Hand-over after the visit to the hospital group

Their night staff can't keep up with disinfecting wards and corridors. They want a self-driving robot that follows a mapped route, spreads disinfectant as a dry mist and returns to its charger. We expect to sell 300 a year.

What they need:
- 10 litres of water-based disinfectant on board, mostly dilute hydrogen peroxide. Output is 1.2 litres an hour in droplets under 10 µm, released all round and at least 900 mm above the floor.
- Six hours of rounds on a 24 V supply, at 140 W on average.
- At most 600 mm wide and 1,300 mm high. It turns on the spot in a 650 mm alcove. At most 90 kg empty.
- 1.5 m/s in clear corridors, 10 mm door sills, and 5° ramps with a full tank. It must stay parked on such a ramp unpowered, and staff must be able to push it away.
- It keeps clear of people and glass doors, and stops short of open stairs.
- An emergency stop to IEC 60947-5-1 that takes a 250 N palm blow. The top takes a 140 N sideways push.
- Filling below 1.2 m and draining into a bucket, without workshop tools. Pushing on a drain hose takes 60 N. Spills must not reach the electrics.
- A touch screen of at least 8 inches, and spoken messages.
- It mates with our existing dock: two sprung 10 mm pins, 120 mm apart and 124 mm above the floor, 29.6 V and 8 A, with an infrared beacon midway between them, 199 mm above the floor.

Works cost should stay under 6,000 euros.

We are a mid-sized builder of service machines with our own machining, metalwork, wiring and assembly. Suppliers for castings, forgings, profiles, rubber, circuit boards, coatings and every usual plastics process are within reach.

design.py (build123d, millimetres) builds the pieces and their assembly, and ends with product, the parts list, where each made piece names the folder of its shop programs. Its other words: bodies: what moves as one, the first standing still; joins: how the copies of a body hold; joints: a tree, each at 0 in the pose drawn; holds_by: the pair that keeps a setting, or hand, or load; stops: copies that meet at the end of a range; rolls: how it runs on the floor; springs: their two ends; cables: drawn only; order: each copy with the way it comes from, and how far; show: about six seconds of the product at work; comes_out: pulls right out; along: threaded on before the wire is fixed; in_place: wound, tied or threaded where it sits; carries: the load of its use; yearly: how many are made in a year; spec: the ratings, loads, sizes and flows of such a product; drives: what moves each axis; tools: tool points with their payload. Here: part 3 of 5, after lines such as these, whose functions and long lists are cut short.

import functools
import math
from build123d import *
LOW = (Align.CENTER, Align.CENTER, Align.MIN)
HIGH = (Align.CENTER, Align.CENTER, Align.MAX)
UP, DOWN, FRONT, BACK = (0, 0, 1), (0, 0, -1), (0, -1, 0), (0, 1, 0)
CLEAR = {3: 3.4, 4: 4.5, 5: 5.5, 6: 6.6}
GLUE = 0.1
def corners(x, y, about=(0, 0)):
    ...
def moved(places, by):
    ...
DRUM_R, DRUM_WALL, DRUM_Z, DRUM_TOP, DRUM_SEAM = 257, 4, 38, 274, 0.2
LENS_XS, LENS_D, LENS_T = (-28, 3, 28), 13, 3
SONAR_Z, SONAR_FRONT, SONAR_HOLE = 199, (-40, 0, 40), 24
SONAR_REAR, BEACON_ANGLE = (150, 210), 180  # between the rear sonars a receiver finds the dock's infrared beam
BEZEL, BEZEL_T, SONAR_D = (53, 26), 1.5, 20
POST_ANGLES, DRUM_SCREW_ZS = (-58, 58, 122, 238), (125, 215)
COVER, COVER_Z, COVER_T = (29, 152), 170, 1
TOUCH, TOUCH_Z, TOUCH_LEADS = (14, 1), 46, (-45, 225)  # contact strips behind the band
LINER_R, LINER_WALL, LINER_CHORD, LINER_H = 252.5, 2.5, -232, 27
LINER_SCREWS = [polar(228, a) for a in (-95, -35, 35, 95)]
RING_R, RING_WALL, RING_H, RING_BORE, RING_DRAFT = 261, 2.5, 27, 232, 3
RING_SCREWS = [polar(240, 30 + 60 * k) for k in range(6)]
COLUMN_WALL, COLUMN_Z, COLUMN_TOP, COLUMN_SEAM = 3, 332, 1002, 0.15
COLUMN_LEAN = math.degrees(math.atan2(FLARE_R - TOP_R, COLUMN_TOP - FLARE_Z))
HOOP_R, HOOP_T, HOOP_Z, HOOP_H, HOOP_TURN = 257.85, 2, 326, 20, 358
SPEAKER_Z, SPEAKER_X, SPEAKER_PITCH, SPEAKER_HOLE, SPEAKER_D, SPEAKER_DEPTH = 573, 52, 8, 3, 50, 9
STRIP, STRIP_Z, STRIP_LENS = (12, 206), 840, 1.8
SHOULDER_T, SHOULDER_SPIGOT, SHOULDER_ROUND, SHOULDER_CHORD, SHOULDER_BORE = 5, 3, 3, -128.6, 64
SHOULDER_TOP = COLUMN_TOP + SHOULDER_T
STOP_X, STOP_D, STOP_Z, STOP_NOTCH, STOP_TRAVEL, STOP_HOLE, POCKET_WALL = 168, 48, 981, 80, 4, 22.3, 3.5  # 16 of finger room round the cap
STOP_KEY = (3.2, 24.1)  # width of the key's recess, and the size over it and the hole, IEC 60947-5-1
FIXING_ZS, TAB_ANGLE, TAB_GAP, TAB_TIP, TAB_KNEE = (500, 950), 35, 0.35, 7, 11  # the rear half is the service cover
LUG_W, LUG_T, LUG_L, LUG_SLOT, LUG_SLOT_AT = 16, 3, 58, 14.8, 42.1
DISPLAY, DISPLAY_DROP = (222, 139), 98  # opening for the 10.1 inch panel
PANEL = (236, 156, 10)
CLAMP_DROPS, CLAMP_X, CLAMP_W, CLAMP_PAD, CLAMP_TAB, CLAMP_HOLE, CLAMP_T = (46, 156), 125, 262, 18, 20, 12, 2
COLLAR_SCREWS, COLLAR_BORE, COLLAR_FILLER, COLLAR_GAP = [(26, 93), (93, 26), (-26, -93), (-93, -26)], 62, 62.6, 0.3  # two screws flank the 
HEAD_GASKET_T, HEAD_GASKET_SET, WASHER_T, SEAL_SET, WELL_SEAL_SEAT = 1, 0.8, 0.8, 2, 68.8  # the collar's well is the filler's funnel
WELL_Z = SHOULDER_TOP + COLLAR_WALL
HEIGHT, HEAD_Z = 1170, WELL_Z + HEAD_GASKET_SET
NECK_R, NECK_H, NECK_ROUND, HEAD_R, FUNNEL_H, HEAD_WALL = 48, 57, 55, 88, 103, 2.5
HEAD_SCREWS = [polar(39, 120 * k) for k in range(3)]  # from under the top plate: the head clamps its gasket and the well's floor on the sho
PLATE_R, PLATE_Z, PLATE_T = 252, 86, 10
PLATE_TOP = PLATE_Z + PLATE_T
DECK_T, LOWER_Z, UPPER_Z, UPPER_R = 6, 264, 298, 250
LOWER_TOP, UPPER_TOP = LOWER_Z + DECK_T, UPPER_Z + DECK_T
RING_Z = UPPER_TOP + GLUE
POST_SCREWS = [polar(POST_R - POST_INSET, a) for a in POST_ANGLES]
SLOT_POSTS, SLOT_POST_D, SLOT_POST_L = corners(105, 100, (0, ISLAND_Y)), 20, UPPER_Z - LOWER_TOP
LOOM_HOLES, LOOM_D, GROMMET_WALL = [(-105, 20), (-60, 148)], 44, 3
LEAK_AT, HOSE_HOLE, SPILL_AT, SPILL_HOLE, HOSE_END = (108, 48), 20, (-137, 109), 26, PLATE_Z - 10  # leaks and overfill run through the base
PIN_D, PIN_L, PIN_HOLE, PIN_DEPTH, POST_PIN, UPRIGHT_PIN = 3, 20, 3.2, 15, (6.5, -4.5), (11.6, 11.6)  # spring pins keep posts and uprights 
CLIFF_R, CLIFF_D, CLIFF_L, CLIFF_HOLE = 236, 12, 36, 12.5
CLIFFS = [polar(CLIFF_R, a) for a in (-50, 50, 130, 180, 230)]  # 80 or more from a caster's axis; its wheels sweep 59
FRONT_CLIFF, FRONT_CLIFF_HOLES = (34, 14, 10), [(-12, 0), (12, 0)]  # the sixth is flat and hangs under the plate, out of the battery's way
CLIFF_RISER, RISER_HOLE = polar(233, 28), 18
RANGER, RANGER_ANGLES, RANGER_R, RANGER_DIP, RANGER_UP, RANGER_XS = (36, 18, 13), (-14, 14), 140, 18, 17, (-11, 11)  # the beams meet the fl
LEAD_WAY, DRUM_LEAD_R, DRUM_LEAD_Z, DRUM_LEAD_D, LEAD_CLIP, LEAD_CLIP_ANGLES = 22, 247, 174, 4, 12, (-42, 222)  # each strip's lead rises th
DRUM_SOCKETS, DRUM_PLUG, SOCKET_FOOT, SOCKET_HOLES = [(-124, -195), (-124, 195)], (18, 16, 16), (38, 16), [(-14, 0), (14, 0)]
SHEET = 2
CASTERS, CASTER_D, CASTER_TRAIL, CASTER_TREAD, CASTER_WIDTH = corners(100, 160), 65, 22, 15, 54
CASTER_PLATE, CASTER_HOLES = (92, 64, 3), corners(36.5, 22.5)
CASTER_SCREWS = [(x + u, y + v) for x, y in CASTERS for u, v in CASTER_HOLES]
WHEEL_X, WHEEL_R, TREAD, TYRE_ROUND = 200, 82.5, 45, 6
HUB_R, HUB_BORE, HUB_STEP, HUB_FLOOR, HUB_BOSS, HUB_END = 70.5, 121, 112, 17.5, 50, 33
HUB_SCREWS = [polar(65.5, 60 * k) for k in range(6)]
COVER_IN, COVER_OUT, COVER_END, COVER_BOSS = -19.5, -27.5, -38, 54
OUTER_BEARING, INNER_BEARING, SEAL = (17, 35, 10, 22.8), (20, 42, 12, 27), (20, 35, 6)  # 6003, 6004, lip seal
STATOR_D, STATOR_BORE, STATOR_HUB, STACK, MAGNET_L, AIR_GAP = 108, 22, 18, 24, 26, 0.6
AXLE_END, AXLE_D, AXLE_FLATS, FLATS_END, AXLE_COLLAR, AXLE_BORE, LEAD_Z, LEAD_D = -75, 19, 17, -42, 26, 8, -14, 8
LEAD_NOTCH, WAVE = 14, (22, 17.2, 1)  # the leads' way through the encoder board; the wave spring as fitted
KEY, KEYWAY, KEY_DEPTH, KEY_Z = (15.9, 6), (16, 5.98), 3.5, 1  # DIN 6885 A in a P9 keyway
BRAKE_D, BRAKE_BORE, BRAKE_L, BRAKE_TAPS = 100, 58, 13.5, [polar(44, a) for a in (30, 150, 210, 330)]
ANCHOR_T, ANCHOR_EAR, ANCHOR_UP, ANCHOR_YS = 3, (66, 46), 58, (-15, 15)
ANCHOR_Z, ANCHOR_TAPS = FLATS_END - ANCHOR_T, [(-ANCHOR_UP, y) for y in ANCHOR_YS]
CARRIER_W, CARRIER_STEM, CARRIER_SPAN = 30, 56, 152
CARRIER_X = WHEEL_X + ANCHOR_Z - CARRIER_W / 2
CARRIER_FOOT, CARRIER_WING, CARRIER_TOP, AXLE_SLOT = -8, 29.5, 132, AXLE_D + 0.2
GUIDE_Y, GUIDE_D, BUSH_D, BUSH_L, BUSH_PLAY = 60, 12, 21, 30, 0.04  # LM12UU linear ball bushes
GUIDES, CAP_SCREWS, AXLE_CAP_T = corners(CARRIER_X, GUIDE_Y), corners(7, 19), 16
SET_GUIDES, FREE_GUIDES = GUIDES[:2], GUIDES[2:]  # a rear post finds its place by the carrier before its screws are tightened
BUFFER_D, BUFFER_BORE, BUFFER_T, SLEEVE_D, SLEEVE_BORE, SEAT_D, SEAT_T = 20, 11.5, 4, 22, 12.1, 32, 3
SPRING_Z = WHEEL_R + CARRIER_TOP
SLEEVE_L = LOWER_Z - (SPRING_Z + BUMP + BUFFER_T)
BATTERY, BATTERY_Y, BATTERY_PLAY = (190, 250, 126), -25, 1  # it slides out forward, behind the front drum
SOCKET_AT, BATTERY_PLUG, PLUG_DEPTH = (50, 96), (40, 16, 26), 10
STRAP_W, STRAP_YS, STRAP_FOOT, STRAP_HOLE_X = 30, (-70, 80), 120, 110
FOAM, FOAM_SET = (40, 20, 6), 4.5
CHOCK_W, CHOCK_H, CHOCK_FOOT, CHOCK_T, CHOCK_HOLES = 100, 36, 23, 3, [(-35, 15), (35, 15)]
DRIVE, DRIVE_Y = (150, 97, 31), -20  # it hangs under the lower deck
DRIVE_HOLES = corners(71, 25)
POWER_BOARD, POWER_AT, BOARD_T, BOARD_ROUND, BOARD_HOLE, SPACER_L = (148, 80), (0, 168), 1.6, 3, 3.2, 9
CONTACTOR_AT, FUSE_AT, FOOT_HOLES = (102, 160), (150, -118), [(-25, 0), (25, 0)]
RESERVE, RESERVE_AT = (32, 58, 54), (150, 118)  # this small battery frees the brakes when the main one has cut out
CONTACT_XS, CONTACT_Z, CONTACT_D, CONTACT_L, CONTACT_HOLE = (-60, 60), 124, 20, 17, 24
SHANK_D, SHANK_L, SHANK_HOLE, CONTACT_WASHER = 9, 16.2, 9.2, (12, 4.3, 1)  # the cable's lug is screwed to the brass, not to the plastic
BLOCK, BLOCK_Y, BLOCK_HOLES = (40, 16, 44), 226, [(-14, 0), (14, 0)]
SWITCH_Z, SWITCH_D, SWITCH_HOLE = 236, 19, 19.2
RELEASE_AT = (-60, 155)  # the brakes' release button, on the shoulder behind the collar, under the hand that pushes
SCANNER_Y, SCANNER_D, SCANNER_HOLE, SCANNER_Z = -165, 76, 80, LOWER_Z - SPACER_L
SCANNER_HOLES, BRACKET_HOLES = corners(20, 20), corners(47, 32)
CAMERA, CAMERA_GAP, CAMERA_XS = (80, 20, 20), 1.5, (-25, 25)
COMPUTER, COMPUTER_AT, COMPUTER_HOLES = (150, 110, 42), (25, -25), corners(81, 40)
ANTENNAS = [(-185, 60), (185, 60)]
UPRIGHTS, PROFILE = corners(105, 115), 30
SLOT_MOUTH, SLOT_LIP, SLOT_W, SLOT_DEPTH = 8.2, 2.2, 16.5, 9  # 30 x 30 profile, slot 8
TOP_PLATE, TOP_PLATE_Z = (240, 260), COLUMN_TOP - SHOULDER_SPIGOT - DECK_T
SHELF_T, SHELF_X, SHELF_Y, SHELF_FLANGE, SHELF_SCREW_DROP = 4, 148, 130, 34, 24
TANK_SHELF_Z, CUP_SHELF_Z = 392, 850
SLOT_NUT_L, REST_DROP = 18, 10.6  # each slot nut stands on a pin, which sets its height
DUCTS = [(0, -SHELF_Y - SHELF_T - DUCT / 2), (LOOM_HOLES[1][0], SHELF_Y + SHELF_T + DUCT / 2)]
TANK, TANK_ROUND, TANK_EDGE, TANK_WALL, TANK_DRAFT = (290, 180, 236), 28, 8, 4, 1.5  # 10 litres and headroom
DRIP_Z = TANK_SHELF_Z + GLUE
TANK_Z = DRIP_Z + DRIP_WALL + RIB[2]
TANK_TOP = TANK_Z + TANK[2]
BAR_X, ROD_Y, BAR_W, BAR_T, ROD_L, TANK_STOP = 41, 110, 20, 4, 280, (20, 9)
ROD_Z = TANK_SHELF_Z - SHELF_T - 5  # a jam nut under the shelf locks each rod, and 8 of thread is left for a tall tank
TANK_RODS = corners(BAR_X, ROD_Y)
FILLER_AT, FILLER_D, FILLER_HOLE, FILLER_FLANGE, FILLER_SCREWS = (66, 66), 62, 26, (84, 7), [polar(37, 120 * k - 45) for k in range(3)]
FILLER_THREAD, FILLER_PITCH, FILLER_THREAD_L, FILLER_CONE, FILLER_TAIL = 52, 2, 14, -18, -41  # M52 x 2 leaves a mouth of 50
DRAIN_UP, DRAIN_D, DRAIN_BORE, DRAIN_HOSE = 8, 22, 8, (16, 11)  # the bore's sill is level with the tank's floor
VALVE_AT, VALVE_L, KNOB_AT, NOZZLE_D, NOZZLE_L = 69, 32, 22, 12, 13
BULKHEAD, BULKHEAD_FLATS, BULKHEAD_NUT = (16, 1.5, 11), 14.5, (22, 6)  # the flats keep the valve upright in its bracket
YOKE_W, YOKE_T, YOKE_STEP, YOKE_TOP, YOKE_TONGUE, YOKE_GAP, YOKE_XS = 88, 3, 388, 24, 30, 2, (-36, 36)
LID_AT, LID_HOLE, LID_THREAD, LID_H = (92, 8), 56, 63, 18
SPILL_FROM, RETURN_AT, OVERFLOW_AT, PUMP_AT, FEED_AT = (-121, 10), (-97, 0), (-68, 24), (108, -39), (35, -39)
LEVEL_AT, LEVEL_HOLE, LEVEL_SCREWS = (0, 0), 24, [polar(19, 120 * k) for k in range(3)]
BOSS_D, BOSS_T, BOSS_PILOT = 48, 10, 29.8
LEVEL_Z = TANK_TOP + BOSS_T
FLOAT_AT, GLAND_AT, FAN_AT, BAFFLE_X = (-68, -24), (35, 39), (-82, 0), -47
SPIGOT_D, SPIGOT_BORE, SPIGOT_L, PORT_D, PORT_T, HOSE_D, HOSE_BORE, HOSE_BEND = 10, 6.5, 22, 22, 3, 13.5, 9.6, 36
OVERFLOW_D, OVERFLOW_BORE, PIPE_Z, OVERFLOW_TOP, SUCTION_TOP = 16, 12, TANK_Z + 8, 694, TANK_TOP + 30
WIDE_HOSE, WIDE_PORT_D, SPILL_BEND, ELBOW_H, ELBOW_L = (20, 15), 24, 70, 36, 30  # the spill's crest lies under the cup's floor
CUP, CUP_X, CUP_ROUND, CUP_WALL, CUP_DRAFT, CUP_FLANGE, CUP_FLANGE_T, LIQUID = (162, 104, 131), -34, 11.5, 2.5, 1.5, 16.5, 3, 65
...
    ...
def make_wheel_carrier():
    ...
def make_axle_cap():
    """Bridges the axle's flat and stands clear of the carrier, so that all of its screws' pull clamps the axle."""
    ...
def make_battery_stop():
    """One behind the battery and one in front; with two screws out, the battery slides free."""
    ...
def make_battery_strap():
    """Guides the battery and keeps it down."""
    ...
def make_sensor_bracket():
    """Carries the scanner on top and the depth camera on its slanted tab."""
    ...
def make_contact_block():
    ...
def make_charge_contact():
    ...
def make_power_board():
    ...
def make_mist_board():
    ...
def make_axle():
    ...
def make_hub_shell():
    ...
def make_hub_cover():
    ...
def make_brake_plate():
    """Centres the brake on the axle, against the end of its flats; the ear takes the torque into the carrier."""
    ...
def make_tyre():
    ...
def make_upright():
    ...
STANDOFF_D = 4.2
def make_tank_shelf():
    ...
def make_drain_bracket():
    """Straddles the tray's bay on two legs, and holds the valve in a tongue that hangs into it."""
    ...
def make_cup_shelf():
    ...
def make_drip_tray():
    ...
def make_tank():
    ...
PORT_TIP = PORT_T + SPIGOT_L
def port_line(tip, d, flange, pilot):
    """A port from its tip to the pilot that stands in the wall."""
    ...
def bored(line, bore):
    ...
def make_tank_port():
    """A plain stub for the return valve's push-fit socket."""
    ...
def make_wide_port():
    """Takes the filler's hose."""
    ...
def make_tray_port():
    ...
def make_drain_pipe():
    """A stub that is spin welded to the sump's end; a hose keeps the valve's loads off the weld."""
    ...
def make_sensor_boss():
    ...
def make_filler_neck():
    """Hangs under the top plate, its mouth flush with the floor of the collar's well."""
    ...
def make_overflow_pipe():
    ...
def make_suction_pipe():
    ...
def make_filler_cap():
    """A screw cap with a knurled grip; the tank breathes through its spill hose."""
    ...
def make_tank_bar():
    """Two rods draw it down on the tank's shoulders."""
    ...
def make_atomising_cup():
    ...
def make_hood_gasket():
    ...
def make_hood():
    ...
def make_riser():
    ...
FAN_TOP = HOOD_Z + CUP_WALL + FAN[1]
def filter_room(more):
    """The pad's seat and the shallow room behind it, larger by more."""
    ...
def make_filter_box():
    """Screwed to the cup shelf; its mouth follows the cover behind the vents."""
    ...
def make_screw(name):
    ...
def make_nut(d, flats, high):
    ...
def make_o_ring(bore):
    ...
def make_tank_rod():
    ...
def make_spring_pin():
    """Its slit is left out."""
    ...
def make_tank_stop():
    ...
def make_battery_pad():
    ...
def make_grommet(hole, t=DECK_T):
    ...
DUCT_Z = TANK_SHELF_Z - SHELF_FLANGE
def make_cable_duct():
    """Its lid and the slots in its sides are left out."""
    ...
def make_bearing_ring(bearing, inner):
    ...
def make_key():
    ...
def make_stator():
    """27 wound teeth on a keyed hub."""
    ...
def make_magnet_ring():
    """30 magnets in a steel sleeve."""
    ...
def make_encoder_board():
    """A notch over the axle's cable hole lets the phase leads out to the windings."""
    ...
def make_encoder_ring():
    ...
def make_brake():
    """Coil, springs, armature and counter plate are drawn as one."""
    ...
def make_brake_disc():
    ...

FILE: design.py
def make_guide_bush():
    """Its ball tracks are drawn as a plain bore."""
    return tube(BUSH_D - BUSH_PLAY, GUIDE_D + BUSH_PLAY, BUSH_L, -BUSH_L)


def make_caster_plate():
    with BuildPart() as part:
        under = PLATE_Z - CASTER_PLATE[2]
        with BuildSketch(Plane.XY.offset(under)):
            RectangleRounded(*CASTER_PLATE[:2], 8)
            with Locations(*CASTER_HOLES):
                Circle(CLEAR[6] / 2, mode=Mode.SUBTRACT)
        extrude(amount=CASTER_PLATE[2])
        add(turned([(0, under), (22, under), (22, 75), (5, 75), (5, 58), (7, 58), (7, 54), (0, 54)]))
    return part.part


def make_caster_fork():
    with BuildPart() as fork:
        r, spine = CASTER_D / 2, CASTER_WIDTH / 2 - CASTER_TREAD - 0.3
        with BuildSketch(Plane.YZ):
            with Locations((-CASTER_TRAIL, r)):
                Circle(r - 6)
            Polygon((-CASTER_TRAIL - 20, r + 14), (0, r - 8), (14, 55), (14, 70), (-22, 70), align=None)
        extrude(amount=spine, both=True)
        with Locations((0, 0, 68)):
            Cylinder(21, 6.95, align=LOW)
        add(turned([(0, 76), (5.05, 76), (5.05, 58.05), (7.2, 58.05), (7.2, 53.8), (0, 53.8)]), mode=Mode.SUBTRACT)
        with Locations(at(0, -CASTER_TRAIL, r, (1, 0, 0))):
            Hole(4.04)
    return fork.part


def make_caster_wheel():
    r, out, inner = CASTER_D / 2, CASTER_WIDTH / 2, CASTER_WIDTH / 2 - CASTER_TREAD
    half = [(0, out - 1), (r - 9, out - 2), (r - 8, out), (r, out, 4), (r, inner, 3), (4, inner)]
    return turned(half + [(p[0], -p[1], *p[2:]) for p in half[::-1]])


def footed(foot, holes, case, radius=3):
    """A unit with a 4 mm foot, which M4 screws hold down."""
    with BuildPart() as unit:
        with BuildSketch():
            RectangleRounded(*foot, 3)
            with Locations(*holes):
                Circle(CLEAR[4] / 2, mode=Mode.SUBTRACT)
        extrude(amount=4)
        with BuildSketch():
            RectangleRounded(*case[:2], radius)
        extrude(amount=case[2])
    return unit.part


SOCKET = at(SOCKET_AT[0], -BATTERY[1] / 2, SOCKET_AT[1], FRONT)


def plug_nose(size, more=0):
    """One cut corner keys it."""
    with BuildPart() as nose:
        with BuildSketch(Plane.XZ) as section:
            Rectangle(size[0] - 6 + more, size[2] - 6 + more)
            chamfer(section.vertices().sort_by_distance((*size[::2], 0))[0], 5)
        extrude(amount=-PLUG_DEPTH)
    return nose.part


def make_battery():
    with BuildPart() as battery:
        Box(*BATTERY, align=LOW)
        fillet(battery.edges(), 5)
        with Locations(SOCKET.position):
            add(plug_nose(BATTERY_PLUG), mode=Mode.SUBTRACT)
    return battery.part


def make_plug(size):
    """Its sprung contacts and its latch are drawn as a tight fit."""
    with BuildPart() as plug:
        Box(*size, align=(Align.CENTER, Align.MAX, Align.CENTER))
        add(plug_nose(size, 0.04))
    return plug.part


SOCKET_MOUTH = Pos(0, 0, DRUM_PLUG[1]) * Rot(-90, 0, 0)


def make_drum_socket():
    with BuildPart() as socket:
        add(footed(SOCKET_FOOT, SOCKET_HOLES, DRUM_PLUG, 1))
        add(plug_nose(DRUM_PLUG).moved(SOCKET_MOUTH), mode=Mode.SUBTRACT)
    return socket.part


def make_lead_clip():
    """Takes the coiled lead's pull; its pad lies on z = 0."""
    with BuildPart() as clip:
        middle = DRUM_R - DRUM_WALL - GLUE - DRUM_LEAD_R
        Box(LEAD_CLIP, LEAD_CLIP, 2, align=HIGH)
        Box(LEAD_CLIP / 2, 2 * DRUM_LEAD_D, middle + DRUM_LEAD_D, align=HIGH)
        with Locations(at(0, 0, -middle, (1, 0, 0))):
            Hole(DRUM_LEAD_D / 2)
    return clip.part


def make_servo_drive():
    """Its supply and signal sockets look to the rear, and a motor's to each side."""
    with BuildPart() as drive:
        add(footed(DRIVE[:2], DRIVE_HOLES, (DRIVE[0] - 18, DRIVE[1], DRIVE[2] - 8)))
        with GridLocations(8, 0, 15, 1):
            Box(2, DRIVE[1] - 16, DRIVE[2], align=LOW)
    return drive.part


def studded(case, radius, pitch):
    with BuildPart() as unit:
        add(footed((62, 24), FOOT_HOLES, case, radius))
        with Locations((-pitch / 2, 0, case[2]), (pitch / 2, 0, case[2])):
            Cylinder(4, 8, align=LOW)
    return unit.part


def make_contactor():
    return studded((38, 38, 54), 18, 18)


def make_main_fuse():
    return studded((40, 24, 22), 3, 24)


def make_reserve_battery():
    return footed((62, 24), FOOT_HOLES, RESERVE)


def make_computer():
    with BuildPart() as computer:
        add(footed((COMPUTER[0] + 24, COMPUTER[1]), COMPUTER_HOLES, COMPUTER))
        with Locations((0, 0, COMPUTER[2])):
            with GridLocations(9, 0, 15, 1):
                Box(5, COMPUTER[1], 7, align=HIGH, mode=Mode.SUBTRACT)
    return computer.part


def make_antenna():
    return turned([(0, 0), (20, 0), (20, 12, 5), (0, 12)])


def make_scanner_base():
    with BuildPart() as base:
        add(turned([(0, 0), (SCANNER_D / 2, 0), (SCANNER_D / 2, 22), (5.03, 22), (5.03, 15), (7.1, 15), (7.1, 10), (0, 10)]))
        with Locations(*[at(x, y, 0, DOWN) for x, y in SCANNER_HOLES]):
            Hole(1.5, 6)
    return base.part


def make_scanner_head():
    with BuildPart() as head:
        add(turned([(0, 10.05), (7, 10.05), (7, 14.95), (5, 14.95), (5, 22.5), (36, 22.5), (35, 41, 3), (0, 41)]))
        with Locations(*[at(x, -36, 32, FRONT) for x in (-11, 11)]):
            Hole(5, 8)
    return head.part


def make_depth_camera():
    with BuildPart() as camera:
        Box(*CAMERA, align=LOW)
        fillet(camera.edges().filter_by(Axis.Z), 3)
        with Locations(*[(x, 0, CAMERA[2]) for x in LENS_XS]):
            Hole(4.5, 1)
        with Locations(*[at(x, 0, 0, DOWN) for x in CAMERA_XS]):
            Hole(1.5, 6)
    return camera.part


SONAR_L = 25


def make_sonar():
    return turned([(0, BEZEL_T - 0.2), (SONAR_D / 2, BEZEL_T - 0.2), (SONAR_D / 2, -8), (12, -8), (12, -SONAR_L), (0, -SONAR_L)])


def make_cliff_sensor():
    return turned([(0, -3), (8, -3), (8, 0), (CLIFF_D / 2, 0), (CLIFF_D / 2, CLIFF_L), (0, CLIFF_L)])


def make_front_cliff_sensor():
    with BuildPart() as sensor:
        Box(*FRONT_CLIFF, align=HIGH)
        fillet(sensor.edges().filter_by(Axis.Z), 2)
        with Locations(*FRONT_CLIFF_HOLES):
            Hole(CLEAR[3] / 2)
        with Locations(*heads([(-4, 0), (4, 0)], -FRONT_CLIFF[2], DOWN)):
            Hole(3, 1)
    return sensor.part


def make_floor_ranger():
    with BuildPart() as ranger:
        Box(*RANGER, align=LOW)
        fillet(ranger.edges().filter_by(Axis.Z), 3)
        with Locations((-6, 0, RANGER[2]), (6, 0, RANGER[2])):
            Hole(4.5, 1)
        with Locations(*[at(x, 0, 0, DOWN) for x in RANGER_XS]):
            Hole(1.5, 6)
    return ranger.part

def make_contact_strip():
    with BuildPart() as strip:
        add(tube(2 * (TRIM_R + TOUCH[1]), 2 * TRIM_R, TOUCH[0], TOUCH_Z - TOUCH[0] / 2))
        split(bisect_by=Plane.XZ.offset(2))
    return strip.part


def make_power_switch():
    return turned([(0, 1.2), (10, 1.2), (11, 0), (SWITCH_D / 2, 0), (SWITCH_D / 2, -20), (0, -20)])


VALVE_PLUG, VALVE_TAIL = Pos(0, 0, KNOB_AT) * Rot(-90, 0, 0), -BULKHEAD[2] - SPIGOT_L


def make_drain_valve():
    """Tail, body and nozzle are one moulding; its thread is dry, and only holds it in the bracket."""
    with BuildPart() as valve:
        d, _, length = BULKHEAD
        line = [*barbed(NOZZLE_D, VALVE_L + NOZZLE_L), (NOZZLE_D / 2, VALVE_L), (DRAIN_D / 2, VALVE_L), (DRAIN_D / 2, 0), (d / 2, 0), (d / 2, -length), (NOZZLE_D / 2, -length), *barbed(NOZZLE_D, VALVE_TAIL, -1)[::-1]]
        add(turned([(0, line[0][1]), *line, (0, line[-1][1])]))
        with Locations(*[(s * (BULKHEAD_FLATS / 2 + 1), 0) for s in (-1, 1)]):
            Box(2, d, length, align=HIGH, mode=Mode.SUBTRACT)
        with Locations(VALVE_PLUG):
            Cylinder(9.8, 12, align=LOW)
            with Locations((7, -3, 12), (-3, 7, 12)):  # stops for a quarter turn
                Box(3, 3, 1.8, align=LOW)
            add(turned([(0, -7.05), (7.03, -7.05), (7.03, 7.05), (5.03, 7.05), (5.03, 12), (0, 12)]), mode=Mode.SUBTRACT)
        Hole(DRAIN_BORE / 2)
    return valve.part


def make_drain_knob():
    """The valve's plug and wing; its bore lies across when shut."""
    with BuildPart() as knob:
        add(turned([(0, -7), (7, -7), (7, 7), (5, 7), (5, 14), (10, 14), (10, 16), (0, 16)]))
        with Locations((0, 0, 16)):
            Box(24, 5, 8, align=LOW)
        with Locations((6.5, 0, 14)):
            Box(5, 3, 1.8, align=HIGH)
        with Locations(at(0, 0, 0, (1, 0, 0))):
            Hole(DRAIN_BORE / 2, 8)
    return knob.part


def make_spill_elbow():
    """Its tail points along x. The spill hose's longer fall takes more than the filler can bring."""
    with BuildPart() as elbow:
        r, tail = OVERFLOW_D / 2, at(0, 0, ELBOW_H, (1, 0, 0))
        add(turned([*port_line([(0, ELBOW_H + r + 1), (r + 1, ELBOW_H + r + 1, 2), (r + 1, ELBOW_H - r - 1), (r, ELBOW_H - r - 2)], OVERFLOW_D, WIDE_PORT_D, TANK_WALL - 1), (0, 1 - TANK_WALL)]))
        add(turned([(0, ELBOW_L), *barbed(OVERFLOW_D, ELBOW_L), (r, 0), (0, 0)]).moved(tail))
        with Locations((0, 0, ELBOW_H + r - 1)):
            Cylinder(OVERFLOW_BORE / 2 + 0.25, 2 * ELBOW_H, align=HIGH, mode=Mode.SUBTRACT)
        with Locations(tail):
            Cylinder(OVERFLOW_BORE / 2, ELBOW_L, align=LOW, mode=Mode.SUBTRACT)
    return elbow.part


def make_lid_neck():
    r = LID_HOLE / 2
    return bored([(LID_THREAD / 2, LID_H), (LID_THREAD / 2, PORT_T), (r + 7, PORT_T), (r + 7, 0), (r, 0), (r, 1 - TANK_WALL)], LID_HOLE - 4)


def make_tank_lid():
    """The tank is flushed and brushed out through here. The lid's liner is left out."""
    r = LID_THREAD / 2
    return turned([(0, LID_H), (r, LID_H), (r, PORT_T + 3), (r + 3, PORT_T + 3), (r + 3, LID_H + 3, 1.5), (0, LID_H + 3)])


def make_filter():
    """A flat pad, which the cover presses into its seat."""
    with BuildPart() as pad:
        add(filter_room(0))
        split(bisect_by=Plane.XZ.offset(-FILTER_SEAT_Y), keep=Keep.BOTTOM)
        add(column_cone(-COLUMN_WALL), mode=Mode.INTERSECT)
    return pad.part


def make_fan_flange():
    with BuildPart() as flange:
        with BuildSketch():
            RectangleRounded(FAN[0], FAN[0], 4)
            with Locations(*FAN_HOLES):
                Circle(2.15, mode=Mode.SUBTRACT)
        extrude(amount=INTAKE_FLANGE)
        Cylinder(INTAKE_D / 2, INTAKE_FLANGE + INTAKE_TAIL, align=LOW)
        Hole(INTAKE_D / 2 - 1.5)
    return flange.part


STOP_L = 45


def make_stop_button():
    """22 mm panel hole with its key, IEC 60947-5-1."""
    with BuildPart() as button:
        add(turned([(0, -STOP_L), (11, -STOP_L), (11, 0), (14.5, 0), (14.5, 3), (6.04, 3), (6.04, -10), (8.1, -10), (8.1, -13 - STOP_TRAVEL), (0, -13 - STOP_TRAVEL)]))
        with Locations((-11, 0)):
            Box(3, STOP_KEY[0] - 0.2, POCKET_WALL - 0.5, align=HIGH)
    return button.part


def make_stop_cap():
    """It latches when pressed, and is pulled to let go."""
    under = 3 + STOP_TRAVEL
    return turned([(0, -13), (8, -13), (8, -10), (6, -10), (6, under), (STOP_D / 2, under), (STOP_D / 2, 30, 3), (0, 31)])


def make_display():
    with BuildPart() as display:
        Box(*PANEL, align=LOW)
    return display.part


SCREEN_BOX = (150, 56, 16)


def make_screen_computer():
    with BuildPart() as computer:
        Box(*SCREEN_BOX, align=HIGH)
        fillet(computer.edges().filter_by(Axis.Z), 4)
    return computer.part


SPEAKER_L = 18


def make_speaker():
    r = SPEAKER_D / 2
    return turned([(0, -4), (8, -6), (r - 3, 0), (r + 1, 0), (r + 1, -2), (r - 3, -2), (15, -9), (15, -SPEAKER_L), (0, -SPEAKER_L)])


def make_led_bar():
    with BuildPart() as bar:
        Box(7, STRIP[1] - 14, BOARD_T, align=HIGH)
    return bar.part


LED_RING_R = 248


def make_led_ring():
    return tube(2 * LED_RING_R + 10, 2 * LED_RING_R, 14)


def make_slot_nut():
    """For slot 8; its shoulders lie on z = 0."""
    with BuildPart() as nut:
        half = [(3.9, 1.5), (3.9, 0), (7.8, 0), (7.8, -2.6), (5.8, -4.5)]
        extrude(outline(half + [(-x, z) for x, z in half[::-1]]), SLOT_NUT_L / 2, both=True)
        Hole(3)
    return nut.part


def make_level_sensor():
    with BuildPart() as sensor:
        low = 10 - TANK[2] - BOSS_T
        add(turned([(0, 10), (9, 10), (9, 4), (24, 4), (24, 0), (LEVEL_HOLE / 2 - 0.2, 0), (LEVEL_HOLE / 2 - 0.2, -BOSS_T), (4, -BOSS_T), (4, low + 28), (11, low + 28), (11, low + 4), (4, low + 4), (4, low), (0, low)]))
        add(tube(LEVEL_HOLE, PLUG_GROOVE, GROOVE_W, -(BOSS_T + GROOVE_W) / 2), mode=Mode.SUBTRACT)
        with Locations(*LEVEL_SCREWS):
            Hole(2)
    return sensor.part


def make_float_switch():
    return turned([(0, -13), (4, -13), (4, SEAL_SET), (7.3, SEAL_SET), (7.3, 0), (9, 0), (9, 4), (4, 4), (4, 42), (11, 42), (11, 60), (4, 60), (4, LIQUID), (0, LIQUID)])


def make_atomiser():
    with BuildPart() as atomiser:
        with BuildSketch():
            RectangleRounded(*ATOMISER[:2], 8)
        extrude(amount=ATOMISER[2])
        with BuildSketch(Plane.XY.offset(EAR_H)):
            SlotOverall(88, 12, rotation=90)
            with Locations(*ATOMISER_EARS):
                Circle(2, mode=Mode.SUBTRACT)
        extrude(amount=2)
        with Locations(*[(x, y, ATOMISER[2]) for x, y in corners(14, 14)]):
            CounterBoreHole(8, 11, 1, 3)
    return atomiser.part


def make_fan_frame():
    with BuildPart() as frame:
        with BuildSketch():
            RectangleRounded(FAN[0], FAN[0], 4)
            Circle(FAN_BORE / 2 + 0.5, mode=Mode.SUBTRACT)
            with Locations(*FAN_HOLES):
                Circle(2.15, mode=Mode.SUBTRACT)
        extrude(amount=FAN[1])
        with PolarLocations(0, 2):
            Box(FAN[0] - 1, 3, 3, align=LOW)
            Box(3, FAN[0] - 1, 3, align=LOW)
        add(turned([(0, 0), (13, 0), (13, 3), (3, 3), (3, 14), (5, 14), (5, 18), (0, 18)]))
    return frame.part


def make_fan_impeller():
    with BuildPart() as impeller:
        Cylinder(13, FAN[1] - 1, align=LOW)
        with PolarLocations(19, 7):
            with Locations((0, 0, 14)):
                Box(15, 1.2, 18, rotation=(35, 0, 0))
        add(turned([(0, -1), (14, -1), (14, 3.5), (3.03, 3.5), (3.03, 13.95), (5.1, 13.95), (5.1, 18.05), (0, 18.05)]), mode=Mode.SUBTRACT)
    return impeller.part


def make_pump():
    with BuildPart() as pump:
        add(footed((60, 40), PUMP_HOLES, (40, 40, PUMP_H)))
        with Locations(at(0, 20, 23, BACK)):
            Cylinder(17, 52, align=LOW)
        add(bored(barbed(SPIGOT_D, PUMP_H + SPIGOT_L) + barbed(SPIGOT_D, -SPIGOT_L - 6, -1)[::-1], SPIGOT_BORE))
        Hole(SPIGOT_BORE / 2)
    return pump.part


RETURN_Z, RETURN_L, RETURN_TAIL = TANK_TOP + PORT_T + 4, 26, 16


def make_return_valve():
    """A push-fit socket below and a hose tail above; the socket's collet and O-ring are drawn as a tight bore."""
    with BuildPart() as valve:
        Cylinder(10, RETURN_L, align=LOW)
        add(bored([*barbed(SPIGOT_D, RETURN_L + RETURN_TAIL), (SPIGOT_D / 2, RETURN_L)], 6))
        with Locations((0, -22, RETURN_L / 2)):
            Box(28, 34, RETURN_L)
        Hole(3)
        Cylinder(SPIGOT_D / 2 - 0.045, SPIGOT_L - 4, align=LOW, mode=Mode.SUBTRACT)
    return valve.part


def make_gland():
    with BuildPart() as gland:
        add(turned([(0, -8), (6, -8), (6, 7), (8.3, 7), (8.3, 17), (6, 22), (0, 22)]))
        add(make_nut(10, 15, 3.5))
        Hole(2.3)
    return gland.part


def make_hose(way, d=HOSE_D, bore=HOSE_BORE, bend=HOSE_BEND):
    with BuildPart() as hose:
        with BuildLine() as path:
            FilletPolyline(*way, radius=bend) if len(way) > 2 else Line(*way)
        with BuildSketch(Plane(origin=way[0], z_dir=Vector(way[1]) - Vector(way[0]))):
            Circle(d / 2)
            Circle(bore / 2, mode=Mode.SUBTRACT)
        sweep(path=path.line)
    return hose.part


def make_hose_clip(d):
    with BuildPart() as clip:
        Cylinder(d / 2 + 0.8, 7)
        with Locations((0, -d / 2 - 1.5)):
            Box(5, 3, 7)
        Hole(d / 2 - 0.15)
    return clip.part


# ---------------------------------------------------------------- Places

SIDES = [Rot(0, 0, 0), Rot(0, 0, 180)]
HUBS = [side * Pos(WHEEL_X, 0, WHEEL_R) * Rot(0, 90, 0) for side in SIDES]
CARRIERS = [side * Pos(CARRIER_X, 0, WHEEL_R) for side in SIDES]
SLIDES = [(s * CARRIER_X, s * y) for s in (1, -1) for y in (-GUIDE_Y, GUIDE_Y)]
CAP_Z = -AXLE_FLATS / 2 - AXLE_CAP_T
SONARS = [outward(a, TRIM_R, SONAR_Z) for a in (*SONAR_FRONT, *SONAR_REAR, BEACON_ANGLE)]
STRIPS = [outward(a, column_r(STRIP_Z), STRIP_Z, COLUMN_LEAN) for a in (90, -90)]
SPEAKERS = [outward(a, column_r(SPEAKER_Z) - COLUMN_WALL - GLUE, SPEAKER_Z, COLUMN_LEAN) for a in SPEAKER_ANGLES]
SCREEN = Location(PANEL_BACK) * Pos(0, -DISPLAY_DROP, 0)
SCREEN_BACK = SCREEN * Pos(0, -4, 0)
CAP = Pos(0, 0, HEAD_Z + FUNNEL_H) * Rot(0, 0, 45)
SHELF_FIXINGS = [Pos(x, 0, z - SHELF_SCREW_DROP) * Rot(0, 0, 0 if y < 0 else 180) * Rot(90, 0, 0) for z in (TANK_SHELF_Z, CUP_SHELF_Z) for x, y in UPRIGHTS]
BRACKET_FIXINGS = [Pos(0, UPRIGHTS[3][1], z) * Rot(0, 0, side * 90) * Rot(90, 0, 0) * Pos(0, 0, UPRIGHTS[3][0] + PROFILE / 2) for z in FIXING_ZS for side in (1, -1)]
NUT_SEATS = [place * Pos(0, 0, SHELF_Y - SLOT_LIP) for place in SHELF_FIXINGS] + [place * Pos(0, 0, -SLOT_LIP) for place in BRACKET_FIXINGS]
TANK_STOPS = [at(x, y - math.copysign(PROFILE / 2, y), TANK_Z + TANK[2] / 2, (0, y, 0)) for x, y in UPRIGHTS]
SHANK_END = BLOCK_Y + BLOCK[1] / 2 - SHANK_L
HOOD_TOP, CUP_FLOOR = HOOD_Z + CUP_WALL, CUP_Z + CUP_WALL
POWER_Z, MIST_Z = PLATE_TOP + SPACER_L, CUP_SHELF_Z - SHELF_T + STANDOFF_L
BATTERY_PLACE = Pos(0, BATTERY_Y, PLATE_TOP)
PUMP_TOP, SPILL_Z = CUP_SHELF_Z + PUMP_H, TANK_TOP + ELBOW_H
ELBOW = Location(Plane(origin=(*SPILL_FROM, TANK_TOP), x_dir=Vector(SPILL_AT) - Vector(SPILL_FROM), z_dir=UP))
RANGERS = [stand * RANGER_SEAT for stand in RANGER_STANDS]
LEAD_CLIPS = [outward(a, DRUM_R - DRUM_WALL - GLUE, DRUM_LEAD_Z) for a in LEAD_CLIP_ANGLES]
LEAK_HOSE = [(*LEAK_AT, DRIP_Z - 5), (*LEAK_AT, HOSE_END)]
SPILL_HOSE = [(ELBOW * Pos(ELBOW_L - 20, 0, ELBOW_H)).position, (*SPILL_AT, SPILL_Z), (*SPILL_AT, HOSE_END)]
FILLER_HOSE = [(*FILLER_AT, TANK_TOP + 5), (*FILLER_AT, WELL_Z + FILLER_TAIL - 2)]
SUCTION_HOSE = [(*PUMP_AT, SUCTION_TOP - 20), (*PUMP_AT, CUP_SHELF_Z - 8)]
FEED_HOSE = [(*PUMP_AT, PUMP_TOP + 2), (*PUMP_AT, 950), (*FEED_AT, 950), (*FEED_AT, HOOD_TOP + 2)]
RETURN_HOSE = [(*RETURN_AT, RETURN_Z + RETURN_L + 2), (*RETURN_AT, CUP_Z - 4)]
OVERFLOW_HOSE = [(*OVERFLOW_AT, OVERFLOW_TOP - 20), (*OVERFLOW_AT, CUP_Z - 4)]
AIR_HOSE = [(*FAN_AT, FAN_TOP + INTAKE_FLANGE + 1), (*FAN_AT, INTAKE_Z + INTAKE_RISE), (0, SHELF_Y, INTAKE_Z), (0, FILTER_BOX_Y - 1, INTAKE_Z)]
AIR_CLIPS = [Pos(*FAN_AT, FAN_TOP + INTAKE_FLANGE + INTAKE_TAIL / 2), at(0, FILTER_BOX_Y - INTAKE_TAIL / 2, INTAKE_Z, BACK)]
CLIPS = [(*LEAK_AT, DRIP_Z - 14), (*PUMP_AT, SUCTION_TOP - 11), (*PUMP_AT, CUP_SHELF_Z - 17), (*PUMP_AT, PUMP_TOP + 10), (*FEED_AT, HOOD_TOP + 10), (*RETURN_AT, RETURN_Z + RETURN_L + 7), (*RETURN_AT, CUP_Z - 11)]
WIDE_CLIPS = [(*OVERFLOW_AT, OVERFLOW_TOP - 11), (*OVERFLOW_AT, CUP_Z - 11), (*FILLER_AT, TANK_TOP + 14), (*FILLER_AT, WELL_Z + FILLER_TAIL - 11)]
SPILL_CLIP = ELBOW * at(ELBOW_L - 11, 0, ELBOW_H, (1, 0, 0))
DRAIN_CLIPS = [place * Rot(0, 0, 180) for place in (DRAIN_PIPE * Pos(0, 0, PORT_TIP - 11), VALVE * Pos(0, 0, VALVE_TAIL + 11))]


def set_at(places, piece):
    return [place * piece for place in places]


if __name__ == "__main__":
    assembly = Compound(children=[
        Pos(0, 0, PLATE_Z) * make_base_plate(),  # Base plate-1
        *set_at([Pos(x, y, 0) for x, y in CASTERS], make_caster_plate()),  # Caster plate
        *set_at([Pos(x, y, 0) for x, y in CASTERS], make_caster_fork()),  # Caster fork
        *set_at([at(x, y - CASTER_TRAIL, CASTER_D / 2, (1, 0, 0)) for x, y in CASTERS], make_caster_wheel()),  # Caster wheel
        *set_at(heads(CASTER_SCREWS, PLATE_Z - CASTER_PLATE[2], DOWN), make_screw("Caster screw")),  # Caster screw
        *set_at(HUBS, make_axle()),  # Axle
        *set_at([hub * Pos(STATOR_BORE / 2 - KEY_DEPTH, 0, KEY_Z) for hub in HUBS], make_key()),  # Key
        *set_at(HUBS, make_stator()),  # Stator
        *set_at(HUBS, make_encoder_board()),  # Encoder board
        *set_at(HUBS, tube(*WAVE, HUB_FLOOR - WAVE[2])),  # Wave spring
        *set_at([hub * Pos(0, 0, HUB_FLOOR) for hub in HUBS], make_bearing_ring(OUTER_BEARING, True)),  # Outboard bearing inner
        *set_at([hub * Pos(0, 0, HUB_FLOOR) for hub in HUBS], make_bearing_ring(OUTER_BEARING, False)),  # Outboard bearing outer
        *set_at([hub * Pos(0, 0, COVER_IN - INNER_BEARING[2]) for hub in HUBS], make_bearing_ring(INNER_BEARING, True)),  # Inboard bearing inner
        *set_at([hub * Pos(0, 0, COVER_IN - INNER_BEARING[2]) for hub in HUBS], make_bearing_ring(INNER_BEARING, False)),  # Inboard bearing outer
        *set_at(HUBS, make_hub_shell()),  # Hub shell
        *set_at(HUBS, make_magnet_ring()),  # Magnet ring
        *set_at(HUBS, make_tyre()),  # Tyre
        *set_at(HUBS, make_hub_cover()),  # Hub cover
        *set_at(HUBS, make_encoder_ring()),  # Encoder ring
        *set_at(HUBS, tube(SEAL[1] + 0.04, SEAL[0], SEAL[2], COVER_END)),  # Lip seal
        *set_at([hub * place for hub in HUBS for place in heads(HUB_SCREWS, COVER_OUT, DOWN)], make_screw("Hub screw")),  # Hub screw
        *set_at(HUBS, make_brake()),  # Brake
        *set_at(HUBS, make_brake_disc()),  # Brake disc
        *set_at(HUBS, make_brake_plate()),  # Brake plate
        *set_at([hub * place for hub in HUBS for place in heads(BRAKE_TAPS, ANCHOR_Z, DOWN)], make_screw("Brake screw")),  # Brake screw
        *set_at([c * at(-CARRIER_W / 2, y, ANCHOR_UP, (-1, 0, 0)) for c in CARRIERS for y in ANCHOR_YS], make_screw("Anchor screw")),  # Anchor screw
        *set_at(CARRIERS, make_wheel_carrier()),  # Wheel carrier
        *set_at([c * at(0, y, z, way) for c in CARRIERS for z, way in ((CARRIER_TOP, UP), (CARRIER_WING, DOWN)) for y in (-GUIDE_Y, GUIDE_Y)], make_guide_bush()),  # Guide bush
        *set_at([c * Pos(0, 0, CAP_Z) for c in CARRIERS], make_axle_cap()),  # Axle cap
        *set_at([c * place for c in CARRIERS for place in heads(CAP_SCREWS, CAP_Z, DOWN)], make_screw("Cap screw")),  # Cap screw
        *set_at(heads(SLIDES, PLATE_TOP), make_guide_post()),  # Guide post
        *set_at(heads(SLIDES, PLATE_TOP) + heads(SLIDES, LOWER_Z - SLEEVE_L - BUFFER_T), make_buffer()),  # Buffer
        *set_at(heads(SLIDES, SPRING_Z), make_wheel_spring()),  # Wheel spring
        *set_at(heads(SLIDES, LOWER_Z), make_spring_sleeve()),  # Spring sleeve
        *set_at(DECK_POSTS, make_deck_post()),  # Deck post
        *set_at(heads(POST_PINS, PLATE_TOP + PIN_DEPTH, DOWN) + heads(UPRIGHT_PINS, UPPER_TOP + PIN_DEPTH, DOWN) + [Pos(0, 0, -REST_DROP) * seat * Pos(0, 0, 1 - PIN_L) for seat in NUT_SEATS], make_spring_pin()),  # Spring pin
        *set_at(heads(SET_GUIDES + POST_SCREWS, PLATE_Z, DOWN), make_screw("Post screw")),  # Post screw
        *set_at(heads(FREE_GUIDES, PLATE_Z, DOWN) + heads(FREE_GUIDES, LOWER_TOP), make_screw("Guide screw")),  # Guide screw
        *set_at(heads(CLIFFS, PLATE_Z), make_cliff_sensor()),  # Cliff sensor
        *set_at(heads(CLIFFS, PLATE_TOP), make_nut(CLIFF_D, 18, 6)),  # Cliff nut
        Pos(0, -CLIFF_R, PLATE_Z) * make_front_cliff_sensor(),  # Front cliff sensor-1
        Pos(*CLIFF_RISER, PLATE_Z) * make_grommet(RISER_HOLE, PLATE_T),  # Lead grommet-1
        *set_at(heads(DRUM_SOCKETS, PLATE_TOP), make_drum_socket()),  # Drum socket
        *set_at([place * SOCKET_MOUTH for place in heads(DRUM_SOCKETS, PLATE_TOP)], make_plug(DRUM_PLUG)),  # Drum plug
        BATTERY_PLACE * make_battery(),  # Battery-1
        Pos((BATTERY_PLACE * SOCKET).position) * make_plug(BATTERY_PLUG),  # Battery plug-1
        *set_at([Pos(0, y, PLATE_TOP) * Rot(0, 0, 90) for y in STRAP_YS], make_battery_strap()),  # Battery strap
        *set_at(CHOCKS, make_battery_stop()),  # Battery stop
        CHOCKS[0] * Pos(0, 0, CHOCK_H - FOAM[1] / 2 - 2) * Rot(-90, 0, 0) * make_battery_pad(),  # Battery pad-1
        *set_at(heads(STRAP_SCREWS, PLATE_TOP + SHEET) + heads(CHOCK_SCREWS, PLATE_TOP + CHOCK_T), make_screw("Battery screw")),  # Battery screw
        Pos(0, DRIVE_Y, LOWER_Z) * Rot(0, 180, 0) * make_servo_drive(),  # Servo drive-1
        Pos(*CONTACTOR_AT, PLATE_TOP) * make_contactor(),  # Contactor-1
        Pos(*FUSE_AT, PLATE_TOP) * make_main_fuse(),  # Main fuse-1
        Pos(*RESERVE_AT, PLATE_TOP) * make_reserve_battery(),  # Reserve battery-1
        *set_at(heads(FOOT_SCREWS, PLATE_TOP + 4) + heads(DRIVE_SCREWS, LOWER_Z - 4, DOWN) + heads(CUP_SCREWS, HOOD_TOP) + heads(moved(FILLER_SCREWS, FILLER_AT), TOP_PLATE_Z - FILLER_FLANGE[1], DOWN) + heads(SOCKET_SCREWS + RESERVE_SCREWS, PLATE_TOP + 4), make_screw("Foot screw")),  # Foot screw
        Pos(*POWER_AT, POWER_Z) * make_power_board(),  # Power board-1
        *set_at(heads(POWER_SCREWS, PLATE_TOP) + heads(LOWER_TAPS[3], SCANNER_Z), tube(7, 3.2, SPACER_L)),  # Spacer
        *set_at(heads(POWER_SCREWS, POWER_Z + BOARD_T) + heads(LOWER_TAPS[3], SCANNER_Z - SHEET, DOWN) + heads(CLIFF_SCREWS, PLATE_Z - FRONT_CLIFF[2], DOWN), make_screw("Spacer screw")),  # Spacer screw
        *set_at([Pos(x, BLOCK_Y, PLATE_TOP) for x in CONTACT_XS], make_contact_block()),  # Contact block
        *set_at([at(x, BLOCK_Y + BLOCK[1] / 2, CONTACT_Z, BACK) for x in CONTACT_XS], make_charge_contact()),  # Charge contact
        *set_at([at(x, SHANK_END, CONTACT_Z, FRONT) for x in CONTACT_XS], tube(*CONTACT_WASHER)),  # Contact washer
        *set_at([at(x, SHANK_END - CONTACT_WASHER[2], CONTACT_Z, FRONT) for x in CONTACT_XS], make_screw("Contact screw")),  # Contact screw
        *set_at(heads(BLOCK_SCREWS, PLATE_TOP + BLOCK[2]), make_screw("Block screw")),  # Block screw
        Pos(0, 0, LOWER_Z) * make_lower_deck(),  # Lower deck-1
        *set_at(heads(SLOT_POSTS, LOWER_TOP), make_slot_post()),  # Slot post
        *set_at(heads(SLOT_POSTS, LOWER_Z, DOWN) + heads(SET_GUIDES + POST_SCREWS, LOWER_TOP) + heads(UPRIGHTS, UPPER_Z, DOWN) + heads(SLOT_POSTS, UPPER_TOP) + heads(UPRIGHTS, TOP_PLATE_Z + DECK_T), make_screw("Deck screw")),  # Deck screw
        Pos(0, SCANNER_Y, SCANNER_Z) * make_sensor_bracket(),  # Sensor bracket-1
        Pos(0, SCANNER_Y, SCANNER_Z) * make_scanner_base(),  # Scanner base-1
        Pos(0, SCANNER_Y, SCANNER_Z) * make_scanner_head(),  # Scanner head-1
        Location(CAMERA_BACK) * make_depth_camera(),  # Depth camera-1
        *set_at(heads(moved(SCANNER_HOLES, (0, SCANNER_Y)), SCANNER_Z - SHEET, DOWN) + [Location(CAMERA_BACK) * at(x, 0, -SHEET, DOWN) for x in CAMERA_XS] + heads(moved(MIST_HOLES, MIST_AT), MIST_Z + BOARD_T) + [seat * at(x, 0, -SHEET, DOWN) for seat in RANGERS for x in RANGER_XS], make_screw("Small screw")),  # Small screw
        Pos(0, 0, LOWER_TOP) * make_slot_liner(),  # Slot liner-1
        Pos(0, 0, UPPER_Z) * make_upper_deck(),  # Upper deck-1

        *set_at(heads(LOOM_HOLES, LOWER_Z) + heads(LOOM_HOLES, UPPER_Z), make_grommet(LOOM_D)),  # Loom grommet
        *set_at([Pos(*LEAK_AT, z) for z in (LOWER_Z, UPPER_Z)], make_grommet(HOSE_HOLE)),  # Hose grommet
        *set_at([Pos(*SPILL_AT, z) for z in (LOWER_Z, UPPER_Z)], make_grommet(SPILL_HOLE)),  # Spill grommet
        Pos(0, 0, RING_Z) * make_light_ring(),  # Light ring-1
        Pos(0, 0, RING_Z + RING_WALL) * make_led_ring(),  # LED ring-1
        Pos(*COMPUTER_AT, UPPER_TOP) * make_computer(),  # Computer-1
        *set_at(heads(ANTENNAS, UPPER_TOP), make_antenna()),  # Antenna
        *set_at(RANGER_STANDS, make_ranger_bracket()),  # Ranger bracket
        *set_at(RANGERS, make_floor_ranger()),  # Floor ranger
        *set_at(heads(LINER_SCREWS, LOWER_TOP + LINER_WALL) + heads(RING_SCREWS, RING_Z + RING_WALL) + heads(moved(COMPUTER_HOLES, COMPUTER_AT), UPPER_TOP + 4) + heads(moved(PUMP_HOLES, PUMP_AT), CUP_SHELF_Z + 4) + heads(RANGER_SCREWS, UPPER_TOP + SHEET), make_screw("Trim screw")),  # Trim screw
        *set_at(heads(UPRIGHTS, UPPER_TOP), make_upright()),  # Upright
        *set_at(NUT_SEATS, make_slot_nut()),  # Slot nut
        *set_at([place * Pos(0, 0, SHELF_Y + SHELF_T) for place in SHELF_FIXINGS], make_screw("Shelf screw")),  # Shelf screw
        *set_at([Rot(0, 0, 180) * Location(tab) for tab in COVER_TABS], make_cover_bracket()),  # Cover bracket
        *set_at([place * Pos(0, 0, LUG_T) for place in BRACKET_FIXINGS], make_screw("Bracket screw")),  # Bracket screw
        *set_at(heads(DUCTS, DUCT_Z), make_cable_duct()),  # Cable duct
        Pos(0, 0, TANK_SHELF_Z) * make_tank_shelf(),  # Tank shelf-1
        Pos(0, 0, DRIP_Z) * make_drip_tray(),  # Drip tray-1
        at(*LEAK_AT, DRIP_Z - GLUE, DOWN) * make_tray_port(),  # Tray port-1
        Pos(0, 0, TANK_Z) * make_tank(),  # Tank-1
        Pos(*RETURN_AT, TANK_TOP) * make_tank_port(),  # Tank port-1
        Pos(*FILLER_AT, TANK_TOP) * make_wide_port(),  # Wide port-1
        ELBOW * make_spill_elbow(),  # Spill elbow-1
        Pos(*LID_AT, TANK_TOP) * make_lid_neck(),  # Lid neck-1
        Pos(*LID_AT, TANK_TOP) * make_tank_lid(),  # Tank lid-1
        DRAIN_PIPE * make_drain_pipe(),  # Drain pipe-1
        VALVE * make_drain_valve(),  # Drain valve-1
        VALVE * VALVE_PLUG * make_drain_knob(),  # Drain knob-1
        VALVE * at(0, 0, -YOKE_T, DOWN) * make_nut(BULKHEAD[0], *BULKHEAD_NUT),  # Drain nut-1
        DRAIN_PIPE * tube(*DRAIN_HOSE, VALVE_AT - BULKHEAD[2] - PORT_T - 4, PORT_T + 2),  # Drain hose-1
        *set_at(DRAIN_CLIPS, make_hose_clip(DRAIN_HOSE[0])),  # Drain clip
        Pos() * make_drain_bracket(),  # Drain bracket-1
        *set_at([foot * Pos(0, 0, YOKE_T) for foot in YOKE_FEET], make_screw("Drain screw")),  # Drain screw
        Pos(*OVERFLOW_AT, PIPE_Z) * make_overflow_pipe(),  # Overflow pipe-1
        Pos(*PUMP_AT, PIPE_Z) * make_suction_pipe(),  # Suction pipe-1
        Pos(*LEVEL_AT, TANK_TOP) * make_sensor_boss(),  # Sensor boss-1
        Pos(*LEVEL_AT, LEVEL_Z) * make_level_sensor(),  # Level sensor-1
        Pos(*LEVEL_AT, LEVEL_Z - BOSS_T / 2) * make_o_ring(PLUG_GROOVE),  # Level seal-1
        *set_at(TANK_STOPS, make_tank_stop()),  # Tank stop
        *set_at(heads(TANK_RODS, ROD_Z + ROD_L), make_tank_rod()),  # Tank rod
        *set_at(heads(TANK_RODS, TANK_SHELF_Z - SHELF_T, DOWN), make_nut(4, 7, 3.2)),  # Jam nut
        *set_at([Pos(x, 0, TANK_TOP) for x in (-BAR_X, BAR_X)], make_tank_bar()),  # Tank bar
        *set_at(heads(TANK_RODS, TANK_TOP + BAR_T), make_nut(4, 7, 5)),  # Tank nut
        Pos(*RETURN_AT, RETURN_Z) * make_return_valve(),  # Return valve-1
        Pos(0, 0, CUP_SHELF_Z) * make_cup_shelf(),  # Cup shelf-1
        Pos(0, 0, CUP_Z) * make_atomising_cup(),  # Atomising cup-1
        Pos(0, 0, CUP_FLOOR) * make_atomiser(),  # Atomiser-1
        Pos(*FLOAT_AT, CUP_FLOOR) * make_float_switch(),  # Float switch-1
        Pos(*FLOAT_AT, CUP_FLOOR + SEAL_SET / 2) * make_o_ring(8),  # Float seal-1
        at(*FLOAT_AT, CUP_Z, DOWN) * make_nut(8, 13, 6.8),  # Float nut-1
        *set_at(heads(ATOMISER_EARS, CUP_FLOOR + EAR_H + 2), make_screw("Short tapping screw")),  # Short tapping screw
        Pos(0, 0, CUP_SHELF_Z + CUP_FLANGE_T) * make_hood_gasket(),  # Hood gasket-1
        Pos(0, 0, HOOD_Z) * make_hood(),  # Hood-1
        Pos(*GLAND_AT, HOOD_TOP) * make_gland(),  # Gland-1
        at(*GLAND_AT, HOOD_Z, DOWN) * make_nut(12, 18, 6),  # Gland nut-1
        Pos(*FAN_AT, HOOD_TOP) * make_fan_frame(),  # Fan frame-1
        Pos(*FAN_AT, HOOD_TOP) * make_fan_impeller(),  # Fan impeller-1
        Pos(*FAN_AT, FAN_TOP) * make_fan_flange(),  # Fan flange-1
        *set_at(heads(moved(FAN_HOLES, FAN_AT), FAN_TOP + INTAKE_FLANGE), make_screw("Fan screw")),  # Fan screw
        Pos() * make_filter_box(),  # Filter box-1
        Pos() * make_filter(),  # Filter-1
        Pos() * make_hose(AIR_HOSE, *INTAKE_HOSE, INTAKE_BEND),  # Air hose-1
        *set_at(AIR_CLIPS, make_hose_clip(INTAKE_HOSE[0])),  # Air clip
        Pos(*PUMP_AT, CUP_SHELF_Z) * make_pump(),  # Pump-1
        Pos() * make_hose(LEAK_HOSE),  # Leak hose-1
        Pos() * make_hose(SPILL_HOSE, *WIDE_HOSE, SPILL_BEND),  # Spill hose-1
        Pos() * make_hose(FILLER_HOSE, *WIDE_HOSE),  # Filler hose-1
        Pos() * make_hose(SUCTION_HOSE),  # Suction hose-1
        Pos() * make_hose(FEED_HOSE),  # Feed hose-1
        Pos() * make_hose(RETURN_HOSE),  # Return hose-1
        Pos() * make_hose(OVERFLOW_HOSE, *WIDE_HOSE),  # Overflow hose-1
        *set_at([Pos(*p) for p in CLIPS], make_hose_clip(HOSE_D)),  # Hose clip
        *set_at([Pos(*p) for p in WIDE_CLIPS] + [SPILL_CLIP], make_hose_clip(WIDE_HOSE[0])),  # Wide clip
        *set_at(heads(moved(MIST_HOLES, MIST_AT), CUP_SHELF_Z - SHELF_T), tube(STANDOFF_D, 3, STANDOFF_L)),  # Standoff
        Pos(*MIST_AT, MIST_Z) * make_mist_board(),  # Mist board-1
        Pos(0, 0, RISER_Z) * make_riser(),  # Riser-1
        *set_at([Pos(0, 0, RISER_Z + z) for z in (GROOVE_AT, RISER_L - GROOVE_AT)], make_o_ring(56)),  # Riser seal
        Pos(0, 0, TOP_PLATE_Z) * make_top_plate(),  # Top plate-1
        Pos(*FILLER_AT, WELL_Z) * make_filler_neck(),  # Filler neck-1
        Pos() * make_front_drum(),  # Front drum-1
        Pos() * make_rear_drum(),  # Rear drum-1
        *set_at(SIDES, make_contact_strip()),  # Contact strip
        *set_at(SIDES, make_bumper_band()),  # Bumper band
        *set_at(LEAD_CLIPS, make_lead_clip()),  # Lead clip
        *set_at([Location(FACET) * Pos(x, 0, -0.5) for x in LENS_XS], make_lens_window()),  # Lens window
        *set_at(SONARS, make_sonar_bezel()),  # Sonar bezel
        *set_at(SONARS[:-1], make_sonar()),  # Sonar
        SONARS[-1] * make_sonar(),  # Dock receiver-1
        at(0, DRUM_R, SWITCH_Z, BACK) * make_power_switch(),  # Power switch-1
        Pos(*RELEASE_AT, SHOULDER_TOP) * make_power_switch(),  # Release button-1
        *set_at([at(0, DRUM_R - DRUM_WALL - 0.33, SWITCH_Z, FRONT), at(*RELEASE_AT, COLUMN_TOP - SHOULDER_SPIGOT, DOWN)], make_nut(SWITCH_D, 22, 3)),  # Switch nut
        *set_at([outward(a, DRUM_R, z) for a in POST_ANGLES for z in DRUM_SCREW_ZS], make_screw("Drum screw")),  # Drum screw
        *set_at([outward(a, TRIM_R, COVER_Z) for a in POST_ANGLES], make_screw_cover()),  # Screw cover
        Pos() * make_front_column(),  # Front column-1
        Rot(0, 0, 180) * make_rear_column(),  # Rear column-1
        Rot(0, 0, 180) * make_drain_hatch(),  # Drain hatch-1
        *set_at([Rot(0, 0, 180) * Location(place) for place in COVER_SCREWS], make_screw("Cover screw")),  # Cover screw
        Pos(0, 0, HOOP_Z) * Rot(0, 0, -89) * make_skirt_hoop(),  # Skirt hoop-1
        *set_at(STRIPS, make_light_strip()),  # Light strip
        *set_at([place * Pos(0, 0, 0.3 - STRIP_LENS) for place in STRIPS], make_led_bar()),  # LED bar
        *set_at(SPEAKERS, make_speaker_ring()),  # Speaker ring
        *set_at([place * Pos(0, 0, -SPEAKER_DEPTH) for place in SPEAKERS], make_speaker()),  # Speaker
        Pos(0, 0, COLUMN_TOP) * make_shoulder(),  # Shoulder-1
        Pos(STOP_X, 0, POCKET_Z) * make_stop_pocket(),  # Stop pocket-1
        Pos(STOP_X, 0, STOP_Z) * make_stop_button(),  # Stop button-1
        Pos(STOP_X, 0, STOP_Z) * make_stop_cap(),  # Stop cap-1
        at(STOP_X, 0, POCKET_Z, DOWN) * make_nut(22, 26, 4),  # Stop nut-1
        Pos() * make_screen_pod(),  # Screen pod-1
        SCREEN * make_display(),  # Display-1
        SCREEN_BACK * make_screen_computer(),  # Screen computer-1
        *set_at([Pos(bend) for bend in CLAMP_BENDS], make_screen_clamp()),  # Screen clamp
        Pos(0, 0, SHOULDER_TOP) * make_collar(),  # Collar-1
        Pos(*FILLER_AT, SHOULDER_TOP - SEAL_SET / 2) * make_o_ring(FILLER_D - 1),  # Well seal-1
        *set_at(heads(COLLAR_SCREWS, WELL_Z), tube(9, 4.3, WASHER_T)),  # Sealing washer
        *set_at(heads(COLLAR_SCREWS, WELL_Z + WASHER_T), make_screw("Collar screw")),  # Collar screw
        Pos(0, 0, WELL_Z) * make_head_gasket(),  # Head gasket-1
        Pos(0, 0, HEAD_Z) * make_head_funnel(),  # Head funnel-1
        CAP * make_head_cap(),  # Head cap-1
        *set_at([CAP * place for place in OUTLET_PLACES], make_mist_outlet()),  # Mist outlet
        *set_at([at(x, b.Y + CLAMP_T, b.Z - CLAMP_HOLE, BACK) for b in CLAMP_BENDS for x in (-CLAMP_X, CLAMP_X)] + heads(moved(LEVEL_SCREWS, LEVEL_AT), LEVEL_Z + 4) + [at(x, SHELF_Y, z, FRONT) for x, z in FILTER_FIXINGS], make_screw("Long tapping screw")),  # Long tapping screw
        *set_at(heads(HEAD_SCREWS, TOP_PLATE_Z, DOWN), make_screw("Head screw")),  # Head screw
        Pos(*FILLER_AT, WELL_Z) * make_filler_cap(),  # Filler cap-1
    ])


# ---------------------------------------------------------------- Product

WHITE, GREY, BLACK, LIT = "#f1f1ef plastic", "#4b4d52 plastic", "#141416 plastic", "#2b35ff plastic"
STEEL, ALUMINIUM, POWDER, NATURAL = "mild steel S235", "aluminium 6061-T6", "#1b1b1d paint", "#e4e4dc plastic"
